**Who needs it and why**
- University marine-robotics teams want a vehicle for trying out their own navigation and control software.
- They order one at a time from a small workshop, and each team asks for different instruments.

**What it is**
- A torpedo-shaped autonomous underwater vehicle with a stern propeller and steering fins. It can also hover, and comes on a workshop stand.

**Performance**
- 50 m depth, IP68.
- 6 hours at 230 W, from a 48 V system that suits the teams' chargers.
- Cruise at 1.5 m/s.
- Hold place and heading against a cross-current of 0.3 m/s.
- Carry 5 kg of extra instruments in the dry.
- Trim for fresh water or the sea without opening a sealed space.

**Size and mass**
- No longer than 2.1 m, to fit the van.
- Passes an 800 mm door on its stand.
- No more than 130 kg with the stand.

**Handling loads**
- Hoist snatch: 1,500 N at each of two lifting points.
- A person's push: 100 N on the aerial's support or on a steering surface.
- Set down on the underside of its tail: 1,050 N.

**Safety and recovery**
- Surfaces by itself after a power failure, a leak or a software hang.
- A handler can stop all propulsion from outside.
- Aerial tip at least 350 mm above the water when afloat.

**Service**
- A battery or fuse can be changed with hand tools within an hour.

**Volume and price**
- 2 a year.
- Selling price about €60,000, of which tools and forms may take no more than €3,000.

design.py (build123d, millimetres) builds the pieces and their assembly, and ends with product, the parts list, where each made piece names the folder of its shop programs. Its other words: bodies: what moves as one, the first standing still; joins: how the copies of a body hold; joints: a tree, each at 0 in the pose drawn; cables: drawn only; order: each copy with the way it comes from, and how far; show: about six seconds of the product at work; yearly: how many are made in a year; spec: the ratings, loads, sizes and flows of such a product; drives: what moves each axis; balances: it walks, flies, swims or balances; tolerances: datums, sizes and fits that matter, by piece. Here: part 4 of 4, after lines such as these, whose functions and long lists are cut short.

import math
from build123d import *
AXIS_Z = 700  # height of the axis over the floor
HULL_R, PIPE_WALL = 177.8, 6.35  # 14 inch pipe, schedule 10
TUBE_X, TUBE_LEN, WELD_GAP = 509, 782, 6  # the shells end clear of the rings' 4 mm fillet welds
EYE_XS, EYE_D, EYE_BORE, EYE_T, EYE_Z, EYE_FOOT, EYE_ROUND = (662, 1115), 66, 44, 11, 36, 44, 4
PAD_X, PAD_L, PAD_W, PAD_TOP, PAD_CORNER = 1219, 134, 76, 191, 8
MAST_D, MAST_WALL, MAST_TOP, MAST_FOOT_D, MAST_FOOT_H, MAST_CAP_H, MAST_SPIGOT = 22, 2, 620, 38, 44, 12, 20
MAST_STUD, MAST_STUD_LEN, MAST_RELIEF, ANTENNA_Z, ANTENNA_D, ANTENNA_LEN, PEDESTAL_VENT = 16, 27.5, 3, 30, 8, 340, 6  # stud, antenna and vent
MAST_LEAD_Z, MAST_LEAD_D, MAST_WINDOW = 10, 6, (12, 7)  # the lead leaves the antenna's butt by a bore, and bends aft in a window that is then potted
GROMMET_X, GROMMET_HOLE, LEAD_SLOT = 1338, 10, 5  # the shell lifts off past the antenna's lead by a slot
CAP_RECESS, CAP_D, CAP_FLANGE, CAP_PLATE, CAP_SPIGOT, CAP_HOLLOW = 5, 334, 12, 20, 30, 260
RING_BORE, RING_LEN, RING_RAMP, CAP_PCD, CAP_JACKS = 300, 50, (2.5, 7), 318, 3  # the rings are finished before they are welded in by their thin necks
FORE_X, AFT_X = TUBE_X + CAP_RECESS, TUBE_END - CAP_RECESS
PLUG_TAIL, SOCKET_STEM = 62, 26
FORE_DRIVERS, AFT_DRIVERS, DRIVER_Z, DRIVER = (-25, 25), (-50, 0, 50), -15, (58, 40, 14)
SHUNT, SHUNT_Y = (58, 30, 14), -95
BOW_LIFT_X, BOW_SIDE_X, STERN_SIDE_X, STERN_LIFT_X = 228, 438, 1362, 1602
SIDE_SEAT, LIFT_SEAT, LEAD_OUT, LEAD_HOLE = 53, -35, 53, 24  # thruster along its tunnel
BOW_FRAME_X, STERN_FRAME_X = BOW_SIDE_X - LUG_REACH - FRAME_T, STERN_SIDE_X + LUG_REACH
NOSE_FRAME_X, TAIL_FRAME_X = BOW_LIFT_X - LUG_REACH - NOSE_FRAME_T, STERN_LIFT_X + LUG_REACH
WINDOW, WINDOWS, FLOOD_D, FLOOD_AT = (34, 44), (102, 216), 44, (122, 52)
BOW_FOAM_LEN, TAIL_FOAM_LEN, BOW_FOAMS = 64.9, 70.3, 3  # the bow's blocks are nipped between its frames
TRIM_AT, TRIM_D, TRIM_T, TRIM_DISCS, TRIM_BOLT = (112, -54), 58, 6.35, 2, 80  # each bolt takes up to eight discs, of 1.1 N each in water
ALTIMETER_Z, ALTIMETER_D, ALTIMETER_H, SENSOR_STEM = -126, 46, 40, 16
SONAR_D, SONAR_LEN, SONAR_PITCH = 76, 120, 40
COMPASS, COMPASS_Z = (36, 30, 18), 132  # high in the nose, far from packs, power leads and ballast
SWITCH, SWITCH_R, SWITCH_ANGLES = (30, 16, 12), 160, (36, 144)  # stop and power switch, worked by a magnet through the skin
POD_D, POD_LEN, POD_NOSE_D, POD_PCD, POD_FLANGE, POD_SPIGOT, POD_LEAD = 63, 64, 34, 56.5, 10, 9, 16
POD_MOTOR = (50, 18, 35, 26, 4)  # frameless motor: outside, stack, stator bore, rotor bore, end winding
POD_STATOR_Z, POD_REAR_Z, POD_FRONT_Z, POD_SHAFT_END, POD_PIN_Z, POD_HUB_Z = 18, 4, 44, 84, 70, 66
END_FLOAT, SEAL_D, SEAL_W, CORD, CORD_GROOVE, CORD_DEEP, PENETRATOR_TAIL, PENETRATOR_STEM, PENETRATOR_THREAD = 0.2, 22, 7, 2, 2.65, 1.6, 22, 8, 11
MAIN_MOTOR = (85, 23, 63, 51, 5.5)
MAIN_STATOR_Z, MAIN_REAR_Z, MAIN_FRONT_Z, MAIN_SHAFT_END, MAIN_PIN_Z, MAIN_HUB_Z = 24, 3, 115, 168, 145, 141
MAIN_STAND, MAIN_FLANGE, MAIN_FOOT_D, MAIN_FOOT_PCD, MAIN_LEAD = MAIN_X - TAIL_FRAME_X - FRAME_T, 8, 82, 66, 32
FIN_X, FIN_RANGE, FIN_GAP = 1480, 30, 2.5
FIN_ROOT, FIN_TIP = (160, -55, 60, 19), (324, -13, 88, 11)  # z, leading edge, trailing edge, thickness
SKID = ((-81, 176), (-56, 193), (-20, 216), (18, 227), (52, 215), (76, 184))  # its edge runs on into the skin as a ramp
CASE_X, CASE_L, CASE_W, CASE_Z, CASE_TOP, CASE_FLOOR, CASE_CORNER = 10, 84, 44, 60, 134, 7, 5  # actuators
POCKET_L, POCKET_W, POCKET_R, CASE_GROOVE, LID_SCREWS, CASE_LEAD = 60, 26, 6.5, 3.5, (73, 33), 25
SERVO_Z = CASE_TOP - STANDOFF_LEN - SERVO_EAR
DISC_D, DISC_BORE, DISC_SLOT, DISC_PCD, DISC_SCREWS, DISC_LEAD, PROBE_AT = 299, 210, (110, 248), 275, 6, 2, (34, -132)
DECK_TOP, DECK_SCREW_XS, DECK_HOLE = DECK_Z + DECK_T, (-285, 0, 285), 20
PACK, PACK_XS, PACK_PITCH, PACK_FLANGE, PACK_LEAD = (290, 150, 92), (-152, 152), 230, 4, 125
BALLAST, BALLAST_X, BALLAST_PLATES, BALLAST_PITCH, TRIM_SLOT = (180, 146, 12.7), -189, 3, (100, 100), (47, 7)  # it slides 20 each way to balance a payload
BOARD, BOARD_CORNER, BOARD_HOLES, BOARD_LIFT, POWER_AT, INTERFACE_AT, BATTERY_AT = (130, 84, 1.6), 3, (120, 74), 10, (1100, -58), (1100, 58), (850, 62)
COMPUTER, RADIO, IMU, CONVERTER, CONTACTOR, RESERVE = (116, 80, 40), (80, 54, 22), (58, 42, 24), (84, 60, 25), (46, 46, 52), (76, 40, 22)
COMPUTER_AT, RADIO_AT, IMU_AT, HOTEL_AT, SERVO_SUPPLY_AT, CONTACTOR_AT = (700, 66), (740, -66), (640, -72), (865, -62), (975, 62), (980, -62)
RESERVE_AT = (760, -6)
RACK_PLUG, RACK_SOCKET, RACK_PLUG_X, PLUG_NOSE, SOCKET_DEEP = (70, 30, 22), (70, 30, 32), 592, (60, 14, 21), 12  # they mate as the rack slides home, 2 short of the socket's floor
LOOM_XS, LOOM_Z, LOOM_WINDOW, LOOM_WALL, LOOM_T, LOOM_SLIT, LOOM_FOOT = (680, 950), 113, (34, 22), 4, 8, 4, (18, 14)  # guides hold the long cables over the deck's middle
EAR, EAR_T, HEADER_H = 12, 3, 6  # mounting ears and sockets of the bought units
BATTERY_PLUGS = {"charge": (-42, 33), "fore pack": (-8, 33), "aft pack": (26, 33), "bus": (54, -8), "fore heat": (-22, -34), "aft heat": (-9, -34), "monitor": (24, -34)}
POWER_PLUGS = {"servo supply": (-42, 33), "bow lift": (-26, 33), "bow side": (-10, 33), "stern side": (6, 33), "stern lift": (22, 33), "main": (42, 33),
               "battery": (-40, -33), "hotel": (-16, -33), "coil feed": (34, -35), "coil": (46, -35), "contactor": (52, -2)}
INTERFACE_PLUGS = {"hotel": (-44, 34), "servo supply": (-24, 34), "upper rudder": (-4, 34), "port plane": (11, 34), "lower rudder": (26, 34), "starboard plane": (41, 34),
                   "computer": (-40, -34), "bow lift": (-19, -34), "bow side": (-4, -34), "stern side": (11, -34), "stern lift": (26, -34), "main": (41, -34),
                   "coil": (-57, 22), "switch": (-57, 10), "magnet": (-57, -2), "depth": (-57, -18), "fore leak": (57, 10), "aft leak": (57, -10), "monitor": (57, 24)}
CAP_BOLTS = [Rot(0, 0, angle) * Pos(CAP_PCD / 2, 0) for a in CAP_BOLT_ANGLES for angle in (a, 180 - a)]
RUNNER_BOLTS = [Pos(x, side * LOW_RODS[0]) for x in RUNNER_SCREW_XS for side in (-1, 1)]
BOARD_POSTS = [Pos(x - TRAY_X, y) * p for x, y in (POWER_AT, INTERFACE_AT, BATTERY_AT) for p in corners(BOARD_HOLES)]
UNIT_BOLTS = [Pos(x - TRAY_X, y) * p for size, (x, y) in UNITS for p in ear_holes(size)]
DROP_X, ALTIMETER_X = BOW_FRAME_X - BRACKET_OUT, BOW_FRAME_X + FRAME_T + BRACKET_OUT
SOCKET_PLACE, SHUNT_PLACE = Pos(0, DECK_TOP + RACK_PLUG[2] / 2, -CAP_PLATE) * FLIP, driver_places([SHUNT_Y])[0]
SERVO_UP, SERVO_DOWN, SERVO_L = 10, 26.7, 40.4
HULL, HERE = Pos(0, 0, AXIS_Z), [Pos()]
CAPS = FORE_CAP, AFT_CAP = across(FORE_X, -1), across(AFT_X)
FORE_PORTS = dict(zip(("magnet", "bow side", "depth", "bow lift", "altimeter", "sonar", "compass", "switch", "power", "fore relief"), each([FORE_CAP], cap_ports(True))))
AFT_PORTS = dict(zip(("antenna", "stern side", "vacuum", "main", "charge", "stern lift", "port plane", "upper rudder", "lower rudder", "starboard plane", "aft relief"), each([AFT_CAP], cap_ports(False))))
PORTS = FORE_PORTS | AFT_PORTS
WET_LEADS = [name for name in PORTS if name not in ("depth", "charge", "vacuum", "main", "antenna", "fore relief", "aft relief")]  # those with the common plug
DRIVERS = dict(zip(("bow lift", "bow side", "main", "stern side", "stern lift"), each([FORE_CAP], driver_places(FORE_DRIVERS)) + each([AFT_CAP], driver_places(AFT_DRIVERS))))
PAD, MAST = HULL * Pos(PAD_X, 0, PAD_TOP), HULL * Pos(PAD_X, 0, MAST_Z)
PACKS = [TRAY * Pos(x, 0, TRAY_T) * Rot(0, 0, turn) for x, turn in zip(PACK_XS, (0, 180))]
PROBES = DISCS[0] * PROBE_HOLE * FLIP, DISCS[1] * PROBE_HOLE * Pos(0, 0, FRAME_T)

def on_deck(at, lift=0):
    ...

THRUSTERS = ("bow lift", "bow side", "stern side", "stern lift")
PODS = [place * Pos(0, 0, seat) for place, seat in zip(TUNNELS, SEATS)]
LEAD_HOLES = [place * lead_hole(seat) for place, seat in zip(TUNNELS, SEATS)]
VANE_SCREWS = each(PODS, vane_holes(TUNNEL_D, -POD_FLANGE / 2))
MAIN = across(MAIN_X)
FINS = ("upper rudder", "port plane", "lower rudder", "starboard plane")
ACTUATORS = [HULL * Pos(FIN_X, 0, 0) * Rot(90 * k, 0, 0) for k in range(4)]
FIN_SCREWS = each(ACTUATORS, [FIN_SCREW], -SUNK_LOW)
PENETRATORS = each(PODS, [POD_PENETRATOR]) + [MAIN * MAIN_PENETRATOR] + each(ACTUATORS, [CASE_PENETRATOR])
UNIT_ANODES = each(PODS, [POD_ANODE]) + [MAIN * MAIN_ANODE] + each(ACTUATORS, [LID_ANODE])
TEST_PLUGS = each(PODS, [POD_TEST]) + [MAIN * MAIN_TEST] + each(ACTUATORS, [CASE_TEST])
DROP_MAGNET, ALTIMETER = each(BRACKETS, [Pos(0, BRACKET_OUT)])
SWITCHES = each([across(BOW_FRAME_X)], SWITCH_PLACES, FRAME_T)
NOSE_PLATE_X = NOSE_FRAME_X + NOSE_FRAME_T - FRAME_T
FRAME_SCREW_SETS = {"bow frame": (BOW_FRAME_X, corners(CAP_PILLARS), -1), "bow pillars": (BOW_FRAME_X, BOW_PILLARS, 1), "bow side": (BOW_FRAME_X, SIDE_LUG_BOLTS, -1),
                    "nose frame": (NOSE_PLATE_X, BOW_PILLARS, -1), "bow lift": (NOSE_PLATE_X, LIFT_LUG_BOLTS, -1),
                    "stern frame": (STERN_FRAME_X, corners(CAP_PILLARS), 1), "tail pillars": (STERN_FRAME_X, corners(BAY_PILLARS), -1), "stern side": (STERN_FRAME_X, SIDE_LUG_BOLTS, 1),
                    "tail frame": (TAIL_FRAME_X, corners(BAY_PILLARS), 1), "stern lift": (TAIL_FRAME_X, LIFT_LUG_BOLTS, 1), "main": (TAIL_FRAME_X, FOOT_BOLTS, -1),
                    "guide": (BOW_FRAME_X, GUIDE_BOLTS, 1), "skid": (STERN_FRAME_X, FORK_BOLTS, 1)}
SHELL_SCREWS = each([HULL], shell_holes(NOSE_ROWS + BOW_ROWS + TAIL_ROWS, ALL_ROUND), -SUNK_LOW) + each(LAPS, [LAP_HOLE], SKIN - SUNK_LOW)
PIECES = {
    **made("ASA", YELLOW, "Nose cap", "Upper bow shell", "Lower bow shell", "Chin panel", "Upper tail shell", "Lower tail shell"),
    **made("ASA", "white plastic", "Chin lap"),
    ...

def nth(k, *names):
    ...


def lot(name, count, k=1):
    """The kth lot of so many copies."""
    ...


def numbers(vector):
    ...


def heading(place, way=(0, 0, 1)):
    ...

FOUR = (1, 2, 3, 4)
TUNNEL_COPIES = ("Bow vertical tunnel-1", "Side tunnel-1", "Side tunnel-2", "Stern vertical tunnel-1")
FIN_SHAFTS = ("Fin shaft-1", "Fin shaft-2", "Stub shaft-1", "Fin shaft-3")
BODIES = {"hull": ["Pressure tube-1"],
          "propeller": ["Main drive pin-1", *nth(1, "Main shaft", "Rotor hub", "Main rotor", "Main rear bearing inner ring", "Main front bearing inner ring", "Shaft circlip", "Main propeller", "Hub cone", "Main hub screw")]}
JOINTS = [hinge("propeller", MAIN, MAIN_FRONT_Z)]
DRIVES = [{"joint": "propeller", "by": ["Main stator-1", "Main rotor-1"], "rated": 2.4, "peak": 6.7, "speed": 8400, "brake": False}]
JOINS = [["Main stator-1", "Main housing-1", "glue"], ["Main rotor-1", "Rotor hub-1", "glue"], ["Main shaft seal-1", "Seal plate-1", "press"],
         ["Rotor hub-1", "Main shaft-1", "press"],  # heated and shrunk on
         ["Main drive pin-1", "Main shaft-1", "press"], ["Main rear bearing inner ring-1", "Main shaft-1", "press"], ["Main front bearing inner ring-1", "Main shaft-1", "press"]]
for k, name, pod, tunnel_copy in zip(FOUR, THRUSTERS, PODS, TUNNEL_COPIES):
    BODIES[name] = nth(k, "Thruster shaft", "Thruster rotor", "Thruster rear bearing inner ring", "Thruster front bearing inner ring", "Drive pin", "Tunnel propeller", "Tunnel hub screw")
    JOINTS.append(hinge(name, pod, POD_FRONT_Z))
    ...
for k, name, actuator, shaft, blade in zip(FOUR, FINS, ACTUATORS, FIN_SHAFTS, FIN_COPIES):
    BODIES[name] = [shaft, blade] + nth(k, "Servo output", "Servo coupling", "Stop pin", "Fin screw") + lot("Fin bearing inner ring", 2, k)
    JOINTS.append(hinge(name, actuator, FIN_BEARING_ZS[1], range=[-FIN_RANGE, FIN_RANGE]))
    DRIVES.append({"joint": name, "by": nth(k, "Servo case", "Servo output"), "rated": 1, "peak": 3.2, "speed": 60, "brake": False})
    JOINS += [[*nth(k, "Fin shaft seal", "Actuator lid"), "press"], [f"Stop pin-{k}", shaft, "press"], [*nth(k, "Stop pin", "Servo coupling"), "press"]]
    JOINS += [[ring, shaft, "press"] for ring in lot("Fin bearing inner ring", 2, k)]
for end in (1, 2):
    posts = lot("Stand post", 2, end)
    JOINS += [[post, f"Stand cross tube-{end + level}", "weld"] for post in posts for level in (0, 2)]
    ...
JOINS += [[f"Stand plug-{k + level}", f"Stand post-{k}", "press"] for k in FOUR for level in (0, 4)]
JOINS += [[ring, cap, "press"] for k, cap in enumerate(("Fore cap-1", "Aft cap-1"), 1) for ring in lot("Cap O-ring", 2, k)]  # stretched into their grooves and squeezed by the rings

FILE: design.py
for k in (1, 2):  # on each side, the bow's slabs of foam are bonded into one block, and the tail's into another
    slabs = lot("Bow foam", BOW_FOAMS, k)
    JOINS += [[*pair, "glue"] for pair in (*zip(slabs, slabs[1:]), nth(k, "Large tail foam", "Small tail foam"))]
JOINS += [["Stand strap-1", other, "tie"] for other in ("Pressure tube-1", "Stand rail-3", "Stand rail-4")]  # stretched over the hull and hooked under the rails
JOINS += [["Mast pad-1", "Pressure tube-1", "weld"], ["Antenna-1", "Mast base-1", "glue"], ["Mast tube-1", "Mast base-1", "glue"], ["Mast cap-1", "Mast tube-1", "glue"],
          ["Magnet shim-1", "Drop magnet-1", "glue"],
          ["Drop weight-1", "Drop magnet-1", "magnet"],  # in a dive it is held only while the power is on, so that a dead vehicle floats up
          ["Keeper pin-1", "Weight guide-1", "snap"]]  # out of the water the pin carries the weight


# Order of assembly

AFT, FORWARD, STARBOARD, PORT, ABOVE, BELOW = (1, 0, 0), (-1, 0, 0), (0, 1, 0), (0, -1, 0), (0, 0, 1), (0, 0, -1)


def put(copies, way=None, travel=50, place=HULL):
    """Brings copies in from a side, as the place sees it."""
    return {"put": copies, "from": heading(place, way), "travel": travel} if way else {"put": copies}


def one_by_one(copies, places, travel=25):
    return [put([copy], ABOVE, travel, place) for copy, place in zip(copies, places)]


def built(name, steps, way, travel, place=HULL):
    return [{"group": name, "steps": steps}, put([f"@{name}"], way, travel, place)]


def rings(name, k=1):
    return nth(k, f"{name} inner ring", f"{name} outer ring")


def frame_screws(name):
    return put(lot("Frame screw", 4, list(FRAME_SCREW_SETS).index(name) + 1), (FRAME_SCREW_SETS[name][2], 0, 0), 35)


def fittings(name, ports):
    return [f"{name}-{k}" for k, lead in enumerate(WET_LEADS + ["charge"] * (name == "Bulkhead connector"), 1) if lead in ports]


def anode_steps(k):
    return one_by_one(nth(k, "Unit anode", "Unit anode screw"), 2 * [UNIT_ANODES[k - 1]])


def close_test_port(k):
    """Once the sealed housing has held its vacuum."""
    return put(nth(k, "Test port screw"), ABOVE, 20, TEST_PLUGS[k - 1])


def trim_steps(end, way):
    """The bolts are screwed into the frame and stay there."""
    stacks = (2 * end - 1, 2 * end)
    return [put(lot("Trim bolt", 2, end), (-way[0], 0, 0), TRIM_BOLT + 5), *[put([lot("Trim disc", TRIM_DISCS, k)[n] for k in stacks], way, TRIM_BOLT) for n in range(TRIM_DISCS)],
            put(lot("Trim nut", 2, end), way, TRIM_BOLT)]


def thruster_steps(k):
    pod = PODS[k - 1]
    rotor = [put(nth(k, "Thruster shaft")), put(nth(k, "Thruster rotor"), BELOW, 40, pod), put(rings("Thruster rear bearing", k), BELOW, 10, pod), put(rings("Thruster front bearing", k), ABOVE, 45, pod)]
    cap = [put(nth(k, "Thruster cap")), put(nth(k, "Thruster O-ring"), ABOVE, 10, pod), put(nth(k, "Penetrator"), BELOW, 12, pod)]
    return [put(nth(k, "Thruster housing")), put(nth(k, "Thruster stator", "Thruster windings"), BELOW, 45, pod),
            *built(f"rotor {k}", rotor, BELOW, 90, pod), *built(f"thruster cap {k}", cap, BELOW, 15, pod), put(lot("Thruster cap screw", 3, k), BELOW, 20, pod), *anode_steps(k),
            put(nth(k, "Thruster shaft seal"), ABOVE, 30, pod), close_test_port(k), put(nth(k, "Drive pin"), AFT, 45, pod),
            put(nth(k, "Tunnel propeller"), ABOVE, 25, pod), put(nth(k, "Tunnel hub screw"), ABOVE, 25, pod)]


def tunnel_unit(k, way):
    steps = [put([TUNNEL_COPIES[k - 1]]), put(lot("Tunnel lug", 2, k), way, 30), *built(f"thruster {k}", thruster_steps(k), ABOVE, 280, PODS[k - 1]),
             *one_by_one(lot("Vane screw", 3, k), VANE_SCREWS[3 * k - 3:]), put(nth(k, "Tunnel grommet"), ABOVE, 10, LEAD_HOLES[k - 1])]
    return built(f"{THRUSTERS[k - 1]} tunnel", steps, (-way[0], 0, 0), 60) + [frame_screws(THRUSTERS[k - 1])]


def main_thruster_steps():
    rotor = [put(["Main shaft-1"]), put(["Rotor hub-1"], FORWARD, 55), put(["Main rotor-1"], FORWARD, 50), put(rings("Main rear bearing"), FORWARD, 12)]
    cap = [put(["Main cap-1"]), put(["Main O-ring-1"], AFT, 10), put(["Penetrator-5"], FORWARD, 25), *anode_steps(5)]
    plate = [put(["Seal plate-1"]), put(["Plate O-ring-1"], FORWARD, 10), put(["Main shaft seal-1"], AFT, 10)]
    return [put(["Main housing-1"]), put(nth(1, "Main stator", "Main windings"), FORWARD, 60), *built("main rotor", rotor, FORWARD, 175),
            put(rings("Main front bearing"), AFT, 60), put(["Shaft circlip-1"], AFT, 50),  # the bearing is pressed on with the shaft's rear end on an anvil
            *built("main cap", cap, FORWARD, 15), put(lot("Main cap screw", 4), FORWARD, 35), *built("seal plate", plate, AFT, 50),
            put(lot("Plate screw", 4), AFT, 20), close_test_port(5), put(["Main drive pin-1"], ABOVE, 45, MAIN * Rot(0, 90, 0)), put(["Main propeller-1"], AFT, 35),
            put(["Hub cone-1"], AFT, 10), put(["Main hub screw-1"], AFT, 35)]


def actuator_unit(k):
    place = ACTUATORS[k - 1]
    shaft = [put([FIN_SHAFTS[k - 1]]), put(rings("Fin bearing", 2 * k - 1), BELOW, 25, place), put(rings("Fin bearing", 2 * k), ABOVE, 95, place)]
    lid = [put(nth(k, "Actuator lid")), *built(f"fin shaft {k}", shaft, BELOW, 110, place), put(nth(k, "Bore circlip"), BELOW, 20, place), put(nth(k, "Fin shaft seal"), ABOVE, 85, place),
           put(nth(k, "Servo coupling"), BELOW, 15, place), put(nth(k, "Stop pin"), AFT, 35), put(lot("Servo standoff", 4, k), BELOW, 25, place),
           put(nth(k, "Servo case", "Servo output"), BELOW, 25, place), put(lot("Servo screw", 4, k), BELOW, 35, place)]
    case = [put(nth(k, "Actuator case")), put([f"Penetrator-{k + 5}"], BELOW, 12, place), put(nth(k, "Actuator O-ring"), ABOVE, 10, place),
            *built(f"actuator lid {k}", lid, ABOVE, 60, place), put(lot("Lid screw", 4, k), ABOVE, 25, place), *anode_steps(k + 5), close_test_port(k + 5)]
    return built(f"actuator {k}", case, AFT, 40) + [put(lot("Actuator screw", 2, k), FORWARD, 30)]


def cap_steps(k, cap, ports, way, extras, drivers):
    inside = (-way[0], 0, 0)
    return [put([cap]), *[put([ring], inside, 30) for ring in lot("Cap O-ring", 2, k)], put(fittings("Bulkhead connector", ports) + nth(k, "Relief valve") + extras, way, 30),
            put(nth(k, "Anode"), way, 20), put(nth(k, "Anode screw"), way, 30), put([f"Motor driver-{n}" for n in drivers], inside, 30),
            put([screw for n in drivers for screw in lot("Driver screw", 2, n)], inside, 35)]


STAND_STEPS = [put(lot("Stand post", 4)), put(lot("Stand cross tube", 2), ABOVE, 710), put(lot("Stand cross tube", 2, 2), ABOVE, 290), put(lot("Stand rail", 2), ABOVE, 710),
               put(lot("Stand rail", 2, 2), ABOVE, 270), put(lot("Stand brace", 2), FORWARD, 40), put(lot("Stand brace", 2, 2), AFT, 40), put(lot("Stand cradle", 2), ABOVE, 250),
               put(lot("Stand liner", 2), ABOVE, 250), put(lot("Stand plug", 4), ABOVE, 20), put(lot("Stand plug", 4, 2), BELOW, 20)]
TUBE_STEPS = [put(["Pressure tube-1"]), put(["End ring-1"], FORWARD, 80), put(["End ring-2"], AFT, 80), put([*lot("Lifting eye", 2), "Mast pad-1"], ABOVE, 30),
              *[{"put": [rail], "path": [[0, 0, 60], [TUBE_LEN, 0, 0]]} for rail in lot("Rack rail", 2)]]
RACK_FRAME_STEPS = [put(["Rack disc-1"]), put(lot("Lower rack rod", 2) + lot("Upper rack rod", 2), FORWARD, 20), put(lot("Rod screw", 4), AFT, 35),
                    put(lot("Rack runner", 2), BELOW, 20), put(lot("Runner screw", len(RUNNER_BOLTS)), BELOW, 35)]
TRAY_STEPS = [put(["Battery tray-1"]), put(lot("Ballast screw", 4), ABOVE, 60), *[put([plate], BELOW, 50) for plate in lot("Ballast plate", BALLAST_PLATES)],
              put(lot("Ballast washer", 4), BELOW, 40), put(lot("Ballast nut", 4), BELOW, 40)]
DECK_STEPS = [put(["Deck-1"]), put(lot("Deck grommet", 2), ABOVE, 15),
              put(nth(1, "Computer", "Radio", "Inertial unit", "Hotel converter", "Servo converter", "Contactor", "Reserve battery") + lot("Loom guide", len(LOOM_XS)), ABOVE, 20),
              put(lot("Unit screw", len(UNIT_BOLTS)), ABOVE, 70), put(lot("Board standoff", len(BOARD_POSTS)), ABOVE, 20),
              put(nth(1, "Power board", "Interface board", "Battery board"), ABOVE, 20), put(lot("Board screw", len(BOARD_POSTS)), ABOVE, 20)]
FORE_CAP_STEPS = [*cap_steps(1, "Fore cap-1", FORE_PORTS, FORWARD, ["Depth sensor-1"], (1, 2)), put(["Rack socket-1"], AFT, 30), put(lot("Rack socket screw", 2), AFT, 45)]
RACK_STEPS = [*cap_steps(2, "Aft cap-1", AFT_PORTS, AFT, nth(1, "Vacuum port", "Power connector", "Coaxial connector"), (3, 4, 5)),
              put(["Shunt regulator-1"], FORWARD, 30), put(lot("Regulator screw", 2), FORWARD, 35),
              *built("rack frame", RACK_FRAME_STEPS, FORWARD, 20), put(lot("Disc screw", DISC_SCREWS), FORWARD, 35),
              put(["Leak probe-1"], FORWARD, 15), put(["Probe screw-1"], FORWARD, 20),
              *built("front disc", [put(["Rack disc-2"]), put(["Leak probe-2"], AFT, 15), put(["Probe screw-2"], AFT, 20)], FORWARD, 20), put(lot("Rod screw", 4, 2), FORWARD, 35),
              *built("tray", TRAY_STEPS, ABOVE, 280), put(lot("Tray screw", 4), ABOVE, 30), put(lot("Battery pack", 2), ABOVE, 230), put(lot("Battery screw", 8), ABOVE, 120),
              *built("deck", DECK_STEPS, ABOVE, 120), put(lot("Deck screw", 6), ABOVE, 20),
              {"put": ["Rack plug-1"], "path": [[20, 0, 0], [0, 0, 120]]}, put(lot("Rack plug screw", 2), ABOVE, 40)]


def sensor_unit(k, sensor, way, *more):
    steps = [put(nth(k, "Sensor bracket")), put([sensor], BELOW, 20), put(nth(k, "Stem nut"), ABOVE, 40), *more]
    return built(f"bracket {k}", steps, way, 30) + [put(lot("Bracket screw", 2, k), way, 60)]


def foam_steps(name, slabs, way, travel):
    return built(name, [put(slabs[:1]), *[put([slab], AFT, 20) for slab in slabs[1:]]], way, travel)


NOSE_STEPS = [put(["Nose frame-1"]), *trim_steps(1, FORWARD), put(["Compass-1"], FORWARD, 30), put(lot("Compass screw", 2), FORWARD, 40),
              put(["Sonar-1"], FORWARD, 30), put(lot("Sonar screw", 2), AFT, 35), *tunnel_unit(1, FORWARD)]
BOW_STEPS = [put(["Bow frame-1"]), put(nth(1, "Magnetic stop switch", "Magnetic power switch"), AFT, 20), put(lot("Switch screw", 4), AFT, 25),
             put(["Weight guide-1"], FORWARD, 20), frame_screws("guide"), put(lot("Bow pillar", 4), FORWARD, 20), frame_screws("bow pillars"),
             *sensor_unit(2, "Altimeter-1", AFT), *tunnel_unit(2, FORWARD), *sensor_unit(1, "Drop magnet-1", FORWARD, put(["Magnet shim-1"], BELOW, 10)),
             *[step for k in (1, 2) for step in foam_steps(f"bow foam {k}", lot("Bow foam", BOW_FOAMS, k), FORWARD, 200)], *built("nose frame", NOSE_STEPS, FORWARD, 140), frame_screws("nose frame")]
TAIL_STEPS = [put(["Tail frame-1"]), *built("main thruster", main_thruster_steps(), AFT, 30), frame_screws("main"), *tunnel_unit(4, AFT)]
STERN_STEPS = [put(["Stern frame-1"]), *trim_steps(2, AFT), put(["Skid bracket-1"], FORWARD, 20), frame_screws("skid"), *[step for k in FOUR for step in actuator_unit(k)],
               put(lot("Tail pillar", 4), AFT, 90), frame_screws("tail pillars"), *tunnel_unit(3, AFT), *built("tail frame", TAIL_STEPS, AFT, 140), frame_screws("tail frame")]
MAST_STEPS = [put(["Pedestal-1"]), put(["Mast base-1"], ABOVE, 25), put(["Mast nut-1"], BELOW, 30), put(["Antenna-1"], ABOVE, 70), put(["Mast tube-1"], ABOVE, 330), put(["Mast cap-1"], ABOVE, 20)]
WEIGHT_STEPS = [put(["Drop weight-1"]), put(["Ejector spring-1"], ABOVE, 25)]
LOWER_BOW_STEPS = [put(["Lower bow shell-1"]), put(lot("Chin lap", 2), ABOVE, 30)]
LOWER_TAIL_STEPS = [put(["Lower tail shell-1"]), put(["Seam tab-1"], PORT, 10), put(["Seam tab-2"], STARBOARD, 10)]

# Screws in metal are set with thread lock, and wet cables are tied to the pillars
# The cable plugs are listed in one step; each comes with its unit, or is spliced on after threading (magnet, altimeter, antenna)
# For a fuse or a battery, the tail's shells come off and the aft cap is unbolted and drawn with stern and rack on it; only the antenna's plug is undone, and the bow stays shut
ORDER = [*STAND_STEPS, *built("pressure tube", TUBE_STEPS, ABOVE, 250),
         *built("fore cap", FORE_CAP_STEPS, FORWARD, 80), put(lot("Cap bolt", len(CAP_BOLTS)), FORWARD, 45),
         *built("rack", RACK_STEPS, AFT, 760), put(lot("Cap bolt", len(CAP_BOLTS), 2), AFT, 45),
         put(lot("Cap pillar", 4), FORWARD, 30), put(lot("Cap pillar", 4, 2), AFT, 30),
         put(fittings("Cable plug", FORE_PORTS), FORWARD, 30), put(fittings("Cable plug", AFT_PORTS) + nth(1, "Power plug", "Coaxial plug", "Dummy plug"), AFT, 30),
         *built("bow", BOW_STEPS, FORWARD, 150), put(lot("Frame screw", 4), FORWARD, BOW_FRAME_X - NOSE_FRAME_X + 35), *built("stern", STERN_STEPS, AFT, 150), frame_screws("stern frame"),
         *[step for k, side in ((1, STARBOARD), (2, PORT)) for step in foam_steps(f"tail foam {k}", nth(k, "Large tail foam", "Small tail foam"), side, 130)],
         *built("lower bow", LOWER_BOW_STEPS, BELOW, 220), put(["Chin panel-1"], BELOW, 220), *built("lower tail", LOWER_TAIL_STEPS, BELOW, 220),
         put(nth(1, "Upper bow shell", "Upper tail shell"), ABOVE, 220), put(["Nose cap-1"], FORWARD, 130),
         *one_by_one(lot("Shell screw", len(SHELL_SCREWS)), SHELL_SCREWS), put(["Antenna grommet-1"], ABOVE, 15),
         *one_by_one(lot("Fin", 3), ACTUATORS[:2] + ACTUATORS[3:], 80), put(["Stub rudder-1"], BELOW, 40), *one_by_one(lot("Fin screw", 4), FIN_SCREWS),
         put(["Rudder skid-1"], BELOW, 50), put(["Skid screw-1"], BELOW, 45),
         *built("mast", MAST_STEPS, ABOVE, 20), put(lot("Pedestal screw", 4), ABOVE, 40), *built("drop weight", WEIGHT_STEPS, BELOW, 135),
         put(nth(1, "Keeper pin", "Keeper ring"), STARBOARD, 150), {"put": ["Stand strap-1"], "in_place": "tied"}]


# Cables, in hull stations
# Each is drawn as one sheath, with its supply, return and signal cores inside

def cable(d, *points, finish="black rubber"):
    """A cable from corner to corner, bent to a little over three diameters at each."""
    points = [Vector(point) + (0, 0, AXIS_Z) for point in points]
    ways = [(b - a).normalized() for a, b in zip(points, points[1:])]
    path = [(points[0], ways[0])]
    for corner, before, after in zip(points[1:], ways, ways[1:]):
        reach = 3.2 * d * math.tan(math.radians(before.get_angle(after)) / 2)
        path += [(corner - before * reach, before), (corner + after * reach, after)]
    return {"d": d, "finish": finish, "through": [["hull", numbers(point), numbers(way)] for point, way in path + [(points[-1], ways[-1])]]}


def spot(place, x=0, y=0, z=0):
    return tuple((HULL.inverse() * place * Pos(x, y, z)).position)


def rise(point, z):
    return point[0], point[1], z


def to_plug(name, run=25):
    return spot(PORTS[name], z=PLUG_TAIL + run), spot(PORTS[name], z=PLUG_TAIL)


def to_stem(name, run=22):
    return spot(PORTS[name], z=-SOCKET_STEM - run), spot(PORTS[name], z=-SOCKET_STEM)


def from_penetrator(k, run):
    return spot(PENETRATORS[k - 1], z=PENETRATOR_TAIL), spot(PENETRATORS[k - 1], z=PENETRATOR_TAIL + run)


def socket(size, at, x=0):
    return spot(on_deck(at), x, z=size[2] + HEADER_H)


def battery(name):
    return spot(on_deck(BATTERY_AT, BOARD_LIFT + BOARD[2]), *BATTERY_PLUGS[name])


def power(name):
    return spot(on_deck(POWER_AT, BOARD_LIFT + BOARD[2]), *POWER_PLUGS[name])


def interface(name):
    return spot(on_deck(INTERFACE_AT, BOARD_LIFT + BOARD[2]), *INTERFACE_PLUGS[name])


def arch(d, start, end, z, *between, finish="red rubber"):
    return cable(d, start, rise(start, z), *[(x, y, z) for x, y in between], rise(end, z), end, finish=finish)


def to_port(d, start, name, z, *between, finish="grey rubber"):
    return cable(d, start, rise(start, z), *between, *to_stem(name), finish=finish)


def to_driver(d, start, name, side, z, run, *between, finish):
    face = DRIVER[2] + HEADER_H
    end, turn = [spot(DRIVERS[name], 15, side * 3.2, face + out) for out in (0, run)]
    return cable(d, start, rise(start, z), *[(x, y, z) for x, y in between], rise(turn, z), turn, end, finish=finish)


def slope(d, start, z, end, end_z, *between, finish="red rubber"):
    return cable(d, start, rise(start, z), *between, rise(end, end_z), end, finish=finish)


def lane(column, row, start, end):
    """A cable's stretch through the loom guides."""
    return [(x, column * LANE_PITCH, LOOM_Z + row * LANE_PITCH) for x in (start, end)]


PLUG_LEADS = ("power", "bow lift supply", "bow side supply", "inhibit", "bow side signal", "depth", "bow lift signal", "magnet", "switch", "altimeter", "sonar", "compass")
TERMINAL_PITCH, LANE_PITCH, LOOM_START, CAP_LEAD_X = 5, 6, LOOM_XS[0] - 20, FORE_X + CAP_PLATE + DRIVER[2] + HEADER_H / 2


def plug_terminal(name):
    return RACK_PLUG_X, TERMINAL_PITCH * (PLUG_LEADS.index(name) - (len(PLUG_LEADS) - 1) / 2), DECK_TOP + RACK_PLUG[2] + HEADER_H


def from_rack_plug(d, name, column, row, leaves_at, end, finish="grey rubber"):
    run = lane(column, row, LOOM_START, leaves_at)
    return slope(d, plug_terminal(name), run[0][2], end, run[0][2], *run, finish=finish)


def socket_terminal(y, side):
    """On the rack socket's upper (1) or lower (-1) side, or at its end (0)."""
    return CAP_LEAD_X, y, SOCKET_PLACE.position.Y + side * RACK_SOCKET[1] / 2


def socket_to_port(name, y, side, *between):
    return cable(SIGNAL_D, socket_terminal(y, side), *[(CAP_LEAD_X, *point) for point in between], *to_stem(name, CAP_LEAD_X - FORE_X - SOCKET_STEM), finish="grey rubber")


def header_edge(place, size, along, across):
    """A point on the side of a unit's row of sockets; 1 is its end, or its flank."""
    return spot(place, along * (size[0] / 2 - 5), across * 6, size[2] + HEADER_H / 2)


def socket_to_driver(d, name, across, finish):
    end = header_edge(DRIVERS[name], DRIVER, 1, across)
    return cable(d, socket_terminal(end[1], -1), end, finish=finish)


def pack_socket(k, x=0):
    return spot(PACKS[k], PACK_LEAD + x, 0, PACK[2] + HEADER_H)


def motor_lead(d, name, way):
    end = way * (DRIVER[0] / 2 - 5)
    return cable(d, *[spot(DRIVERS[name], end + way * out, 0, DRIVER[2] + HEADER_H / 2) for out in (0, 25)], *to_stem(name, 5 * d + 1 if name in AFT_PORTS else 4 * d))


def sensing_tail(probe, way):
    # part of the bought leak probe, drawn as a cable that lies along the tube's floor
    x, y, z = spot(probe, -19, 0, 8)
    floor = -math.sqrt((HULL_R - PIPE_WALL - 2.5) ** 2 - y**2)
    return cable(3, (x, y, z), (x + way * 16, y, z), (x + way * 16, y, floor), (x + way * 120, y, floor), finish="blue rubber")


THRUSTER_D, MAIN_CABLE_D, SERVO_D, SIGNAL_D, PACK_D = 6, 7, 4, 3, 7

LEAD_RUN = LEAD_OUT - POD_FLANGE - PENETRATOR_TAIL
LIFT_Z, WINDOW_Y, WINDOW_Z = LIFT_SEAT - LEAD_OUT, WINDOWS[0] / 2, WINDOWS[1] / 2

WET_CABLES = [
    cable(THRUSTER_D, *from_penetrator(1, LEAD_RUN), (BOW_LIFT_X, 85, LIFT_Z), (290, 85, LIFT_Z), (332, WINDOW_Y, -WINDOW_Z), (390, WINDOW_Y, -WINDOW_Z), *to_plug("bow lift")),
    cable(THRUSTER_D, *from_penetrator(2, LEAD_RUN), (BOW_SIDE_X, 0, 50), (400, 0, 72), (400, 0, 108), to_plug("bow side")[1]),
    cable(THRUSTER_D, *from_penetrator(3, LEAD_RUN), (STERN_SIDE_X, 0, 50), (1400, 0, 72), (1400, 0, 108), to_plug("stern side")[1]),
    cable(THRUSTER_D, *from_penetrator(4, LEAD_RUN), (STERN_LIFT_X, 85, LIFT_Z), (1530, 85, LIFT_Z), (1480, WINDOW_Y, -WINDOW_Z), (1410, WINDOW_Y, -WINDOW_Z), *to_plug("stern lift")),
    cable(MAIN_CABLE_D, *from_penetrator(5, 15), (1638, -57, -19), (1616, -66, -42), (1570, -66, -41), (1545, -42, -62), (1490, -WINDOW_Y, -WINDOW_Z), (1410, -WINDOW_Y, -WINDOW_Z), *to_plug("main")),
    cable(SERVO_D, *from_penetrator(6, 16), (1470, 0, 22), (1450, -8, 42), (1425, -8, 46), *to_plug("upper rudder", 40)),
    cable(SERVO_D, *from_penetrator(7, 22), (1460, -16, 0), (1420, -16, 38), *to_plug("port plane", 30)),
    cable(SERVO_D, *from_penetrator(8, 24), (1465, 0, -14), (1425, 7, 26), *to_plug("lower rudder", 40)),
    cable(SERVO_D, *from_penetrator(9, 22), (1460, 16, 0), (1420, 16, 38), *to_plug("starboard plane", 30)),
    cable(5, (NOSE_PLATE_X - 26, -SONAR_D / 2, 0), (NOSE_PLATE_X - 26, -58, 0), (NOSE_PLATE_X - 26, -WINDOW_Y, -WINDOW_Z), (168, -WINDOW_Y, -WINDOW_Z), (200, -68, -WINDOW_Z), (290, -68, -WINDOW_Z),
          (332, -WINDOW_Y, -WINDOW_Z), (390, -WINDOW_Y, -WINDOW_Z), *to_plug("sonar")),
    cable(4, (NOSE_PLATE_X - COMPASS[2] - HEADER_H, 0, COMPASS_Z), (104, 0, COMPASS_Z), (104, -WINDOW_Y, 50),
          *[(x, y, -WINDOW_Z - 10) for x, y in ((104, -WINDOW_Y), (168, -WINDOW_Y), (200, -68), (290, -68), (332, -WINDOW_Y), (390, -WINDOW_Y))], *to_plug("compass")),
    cable(4, spot(ALTIMETER, z=SENSOR_STEM), spot(ALTIMETER, z=46), *to_plug("altimeter", 10)),
    cable(4, spot(DROP_MAGNET, z=SENSOR_STEM), (DROP_X, 0, 30), (DROP_X, 45, WINDOW_Z), (390, 45, WINDOW_Z), *to_plug("magnet")),
    *[cable(4, spot(place, z=SWITCH[2] + HEADER_H), spot(place, z=40), *to_plug(name, 45)) for place, name in zip(SWITCHES, ("switch", "power"))],
    cable(4, spot(MAST, z=ANTENNA_Z), spot(MAST, z=MAST_LEAD_Z), spot(MAST, 62, 0, MAST_LEAD_Z), (GROMMET_X, 0, 197), (GROMMET_X, 0, 155), (1385, -35, 140), *to_plug("antenna", 37)),
    *[cable(3, spot(PENETRATORS[k], z=-PENETRATOR_STEM), spot(pod, 0, POD_LEAD, 0), spot(pod, 0, 19, POD_STATOR_Z - POD_MOTOR[4] - 2)) for k, pod in enumerate(PODS)],
    cable(6, spot(PENETRATORS[4], z=-PENETRATOR_STEM), spot(MAIN, -MAIN_LEAD, 0, MAIN_STATOR_Z - MAIN_MOTOR[4] - 2)),
    *[cable(3, spot(place, CASE_LEAD, 0, CASE_Z + PENETRATOR_STEM), spot(place, CASE_LEAD, 0, SERVO_Z - SERVO_DOWN)) for place in ACTUATORS],
]

# On the rack all cables but the leak probes' limp tails keep within 140 of the axis, 10 inside the sealing bore that it slides through
SUPPLY_CABLES = [
    arch(PACK_D, pack_socket(0), battery("fore pack"), 94),
    arch(PACK_D, pack_socket(1), battery("aft pack"), 94),
    arch(PACK_D, battery("bus"), power("battery"), 98, (1024, -10)),
    cable(PACK_D, power("contactor"), rise(power("contactor"), 114), *[header_edge(on_deck(CONTACTOR_AT), CONTACTOR, along, 0) for along in (2, 1)], finish="red rubber"),
    slope(4, power("hotel"), 88, socket(CONVERTER, HOTEL_AT, 25), 96, (1060, -102, 88), (940, -102, 88)),
    arch(4, power("servo supply"), socket(CONVERTER, SERVO_SUPPLY_AT, -25), 100),
    slope(4, socket(CONVERTER, HOTEL_AT), 116, interface("hotel"), 98, (885, -20, 127), (905, 20, 127), (990, 76, 109)),
    arch(5, socket(CONVERTER, SERVO_SUPPLY_AT, 25), interface("servo supply"), 98),
    to_port(4, battery("charge"), "charge", 100, *lane(1, -1, 925, 1160), (1194, -70, 104), (1194, -20, -104), finish="red rubber"),
    slope(SIGNAL_D, socket(COMPUTER, COMPUTER_AT, 28), 108, socket(RESERVE, RESERVE_AT), 94),
    arch(SIGNAL_D, socket(RESERVE, RESERVE_AT, 20), socket(RADIO, RADIO_AT, 28), 92),
    from_rack_plug(4, "bow lift supply", -2, -1, 1045, power("bow lift"), "red rubber"),
    from_rack_plug(4, "bow side supply", -1, -1, 1062, power("bow side"), "red rubber"),
    *[socket_to_driver(4, name, 0.5, "red rubber") for name in THRUSTERS[:2]],
    cable(5, header_edge(DRIVERS["main"], DRIVER, 0.2, -1), header_edge(AFT_CAP * SHUNT_PLACE, SHUNT, 0.2, 1), finish="red rubber"),
    to_driver(6, power("main"), "main", -1, 82, 46, finish="red rubber"),
    to_driver(4, power("stern side"), "stern side", -1, 89, 46, finish="red rubber"),
    to_driver(4, power("stern lift"), "stern lift", -1, 80, 46, finish="red rubber"),
    cable(5, *[header_edge(DRIVERS["bow side"], DRIVER, 0.5, across) for across in (1, 5)], (FORE_X + 45, -54, 78), *to_stem("bow side", 20)),
    motor_lead(5, "bow lift", -1), motor_lead(6, "main", -1), motor_lead(5, "stern side", 1), motor_lead(5, "stern lift", -1),
]

SIGNAL_CABLES = [
    from_rack_plug(SIGNAL_D, "bow lift signal", 1, 0, 1055, interface("bow lift")),
    from_rack_plug(SIGNAL_D, "bow side signal", 0, 0, 1065, interface("bow side")),
    *[socket_to_driver(SIGNAL_D, name, -0.5, "grey rubber") for name in THRUSTERS[:2]],
    *[to_driver(SIGNAL_D, interface(name), name, 1, z, 34, finish="grey rubber") for name, z in (("main", 72), ("stern side", 76), ("stern lift", 86))],
    *[to_port(SERVO_D, interface(name), name, z, (1210, spot(PORTS[name])[1], z)) for name, z in zip(FINS, (92, 97, 102, 92))],
    from_rack_plug(SIGNAL_D, "switch", 2, 1, 975, interface("switch")), socket_to_port("switch", RACK_SOCKET[0] / 2, 0),
    from_rack_plug(SIGNAL_D, "power", -2, 1, 790, socket(CONVERTER, HOTEL_AT, -25)), socket_to_port("power", -RACK_SOCKET[0] / 2, 0),
    from_rack_plug(SIGNAL_D, "inhibit", 0, -1, 710, spot(on_deck(RESERVE_AT), -20, 4, RESERVE[2] + HEADER_H)),
    from_rack_plug(SIGNAL_D, "magnet", 1, 1, 985, interface("magnet")), socket_to_port("magnet", 28, 1, (28, 85)),
    from_rack_plug(SIGNAL_D, "depth", 0, 1, 995, interface("depth")), socket_to_port("depth", -28, 1, (-28, 85)),
    arch(SIGNAL_D, interface("coil"), power("coil feed"), 94, (1128, 6), finish="grey rubber"),
    slope(SIGNAL_D, power("coil"), 98, socket(CONTACTOR, CONTACTOR_AT, -10), 119, finish="grey rubber"),
    arch(SIGNAL_D, battery("monitor"), interface("monitor"), 86, (1030, 16), (1120, 58), finish="grey rubber"),
    *[arch(2, pack_socket(k, 5.5 if k else -5.5), battery(f"{end} heat"), 78, finish="grey rubber") for k, end in enumerate(("fore", "aft"))],
    slope(4, socket(COMPUTER, COMPUTER_AT, 44), LOOM_Z, interface("computer"), LOOM_Z, *lane(2, 0, 830, 1030), finish="grey rubber"),
    slope(SIGNAL_D, socket(COMPUTER, COMPUTER_AT, 14), 106, socket(RADIO, RADIO_AT, -26), 92, finish="grey rubber"),
    slope(SIGNAL_D, socket(COMPUTER, COMPUTER_AT), 107, socket(IMU, IMU_AT), 92, (660, 20, 99), finish="grey rubber"),
    *[arch(SIGNAL_D, plug_terminal(name), socket(COMPUTER, COMPUTER_AT, x), 106, finish="grey rubber") for name, x in (("altimeter", -20), ("sonar", -32), ("compass", -44))],
    socket_to_port("altimeter", 6, -1, (6, -70)), socket_to_port("sonar", 0, -1, (0, -70)), socket_to_port("compass", -6, -1, (-6, -60)),
    to_port(4, socket(RADIO, RADIO_AT, 15), "antenna", LOOM_Z, *lane(-2, 0, 820, 1160), finish="black rubber"),
    cable(2, spot(PROBES[0], -19, -6, 4), (1225, 15, -95), (1192, 25, -40), (1192, 25, 68), rise(interface("aft leak"), 68), interface("aft leak"), finish="grey rubber"),
    cable(2, spot(PROBES[1], -19, 6, 4), (578, 15, -112), (573, 12, -98), (573, -38, -40), (573, -38, LOOM_Z), (610, -38, LOOM_Z), *lane(-1, 0, LOOM_START, 1100),
          rise(interface("fore leak"), LOOM_Z), interface("fore leak"), finish="grey rubber"),
    *[sensing_tail(probe, way) for probe, way in zip(PROBES, (-1, 1))],
]


def fins(rudders, planes):
    return dict(zip(FINS, (rudders, planes, -rudders, -planes)))


# A hoist's snatch on each eye, a hand's push on the mast and on a fin's trailing edge, a landing on the skid, and the main motor's rated torque
LOADS = [*[{"on": f"Lifting eye-{k}", "newtons": 1500, "way": ABOVE, "at": [x, 0, AXIS_Z + HULL_R + EYE_Z + EYE_BORE / 2]} for k, x in enumerate(EYE_XS, 1)],
         {"on": "Mast tube-1", "newtons": 100, "way": STARBOARD, "at": [PAD_X, 0, AXIS_Z + MAST_TOP - 2 * MAST_CAP_H]},
         {"on": "Fin-1", "newtons": 100, "way": STARBOARD, "at": [FIN_X + FIN_TIP[2] - 10, 0, AXIS_Z + FIN_TIP[0] - 20]},
         {"on": "Rudder skid-1", "newtons": 1050, "way": ABOVE, "at": [FIN_X + SKID[2][0], 0, AXIS_Z - SKID[2][1]]},
         {"joint": "propeller", "newton_metres": 2.4}]

product = {
    "name": "Torpedo-shaped autonomous underwater vehicle on its stand",
    "yearly": 2,
    "pieces": PIECES,
    "bodies": BODIES,
    "joins": JOINS,
    "joints": JOINTS,
    "drives": DRIVES,
    "balances": True,
    # Battery bus, 48 V, 22 A: two packs, each through a 20 A fuse and an ideal diode on the battery board, then its shunt.
    #   The charging port, 5 A through a 7.5 A fuse, feeds each pack through a diode, so its contacts are dead until a charger is on them.
    #   The board reports voltage, current, charge, both packs' temperature and the hull's air pressure to the interface board.
    # Thruster bus, 48 V, 21 A: from the battery bus through the contactor, which closes 0.6 s after the power board's solid-state relay has begun to charge the bus through 47 ohm.
    #   15 A feed the main driver (phases 7 A, 20 A peak), 5 A each tunnel driver (phases 2.6 A, 5.5 A peak) and the servo converter.
    #   Each driver takes its pulse from the interface board, sends back speed and current, and reaches phases and Hall sensors by its connector, wet cable and penetrator.
    #   The ideal diodes take nothing back, so the shunt regulator across the main driver's supply burns what the drives return in braking (5 J, 17 A at most); it holds the bus at 57 V, under the surge diodes' 58.
    # Hotel rail, 12 V, 10 A: from the battery bus through 5 A and the hotel converter to the interface board.
    #   The power switch closes the converter's remote input when it is on, and the reserve battery's inhibit input when it is off.
    #   The board feeds the drop magnet and the contactor's coil, each through a 0.5 A self-resetting fuse, and the computer through 2.6 A.
    #   The computer feeds and reads inertial unit, compass, sonar and altimeter; it reads the radio, and feeds it through the reserve battery, which it keeps charged.
    #   When the rail fails with the switch on, the reserve battery keeps the radio reporting its place for 6 h; switched off, it gives nothing and stays full.
    # Servo rail, 7.4 V, 16 A: from the servo converter through the interface board, which gives each servo a 2.6 A self-resetting fuse and its pulse.
    # Logic rail, 5 V, 0.1 A: the interface board's own, for the depth sensor and both leak probes; it also wakes the battery board's meters.
    # Stop: the stop switch and a watchdog lie in series with the contactor's coil and the relay's input (0.3 A); they cut all five thrusters and four servos.
    # Drop weight: a second watchdog keeps the magnet on for 10 s after the controller's last pulse, so a hang releases it and a reset doesn't.
    # All that goes to the fore cap passes through the rack's plug and socket, on 35 of their 37 ways.
    "cables": WET_CABLES + SUPPLY_CABLES + SIGNAL_CABLES,
    "order": ORDER,
    "tolerances": {"End ring": {"general": "ISO 2768-mK", "datums": [[CAP_PCD / 2, 0, 0], [RING_BORE / 2, 0, -RING_LEN / 2]],
                                "features": [{"at": [RING_BORE / 2, 0, -RING_LEN / 2], "size": "H8", "ra": 0.8}]}},
    "show": [
        {"move": {"bow lift": 720, "stern lift": 720}, "seconds": 1, "steady": True},
        {"move": {"bow side": 720, "stern side": -720}, "seconds": 1, "steady": True},  # both push the same way
        {"move": {"propeller": 540, **fins(0, FIN_RANGE)}, "seconds": 1},
        {"move": {"propeller": 1260, **fins(FIN_RANGE, -FIN_RANGE)}, "seconds": 1.2},
        {"move": {"propeller": 1980, **fins(-FIN_RANGE, 0)}, "seconds": 1.2},
        {"move": {"propeller": 2520, **fins(0, 0)}, "seconds": 0.8},
    ],
    "spec": {"grams": 115000, "volts": 48, "watts": 230, "run_hours": 6, "depth_m": 50, "ip": 68, "loads": LOADS},
}
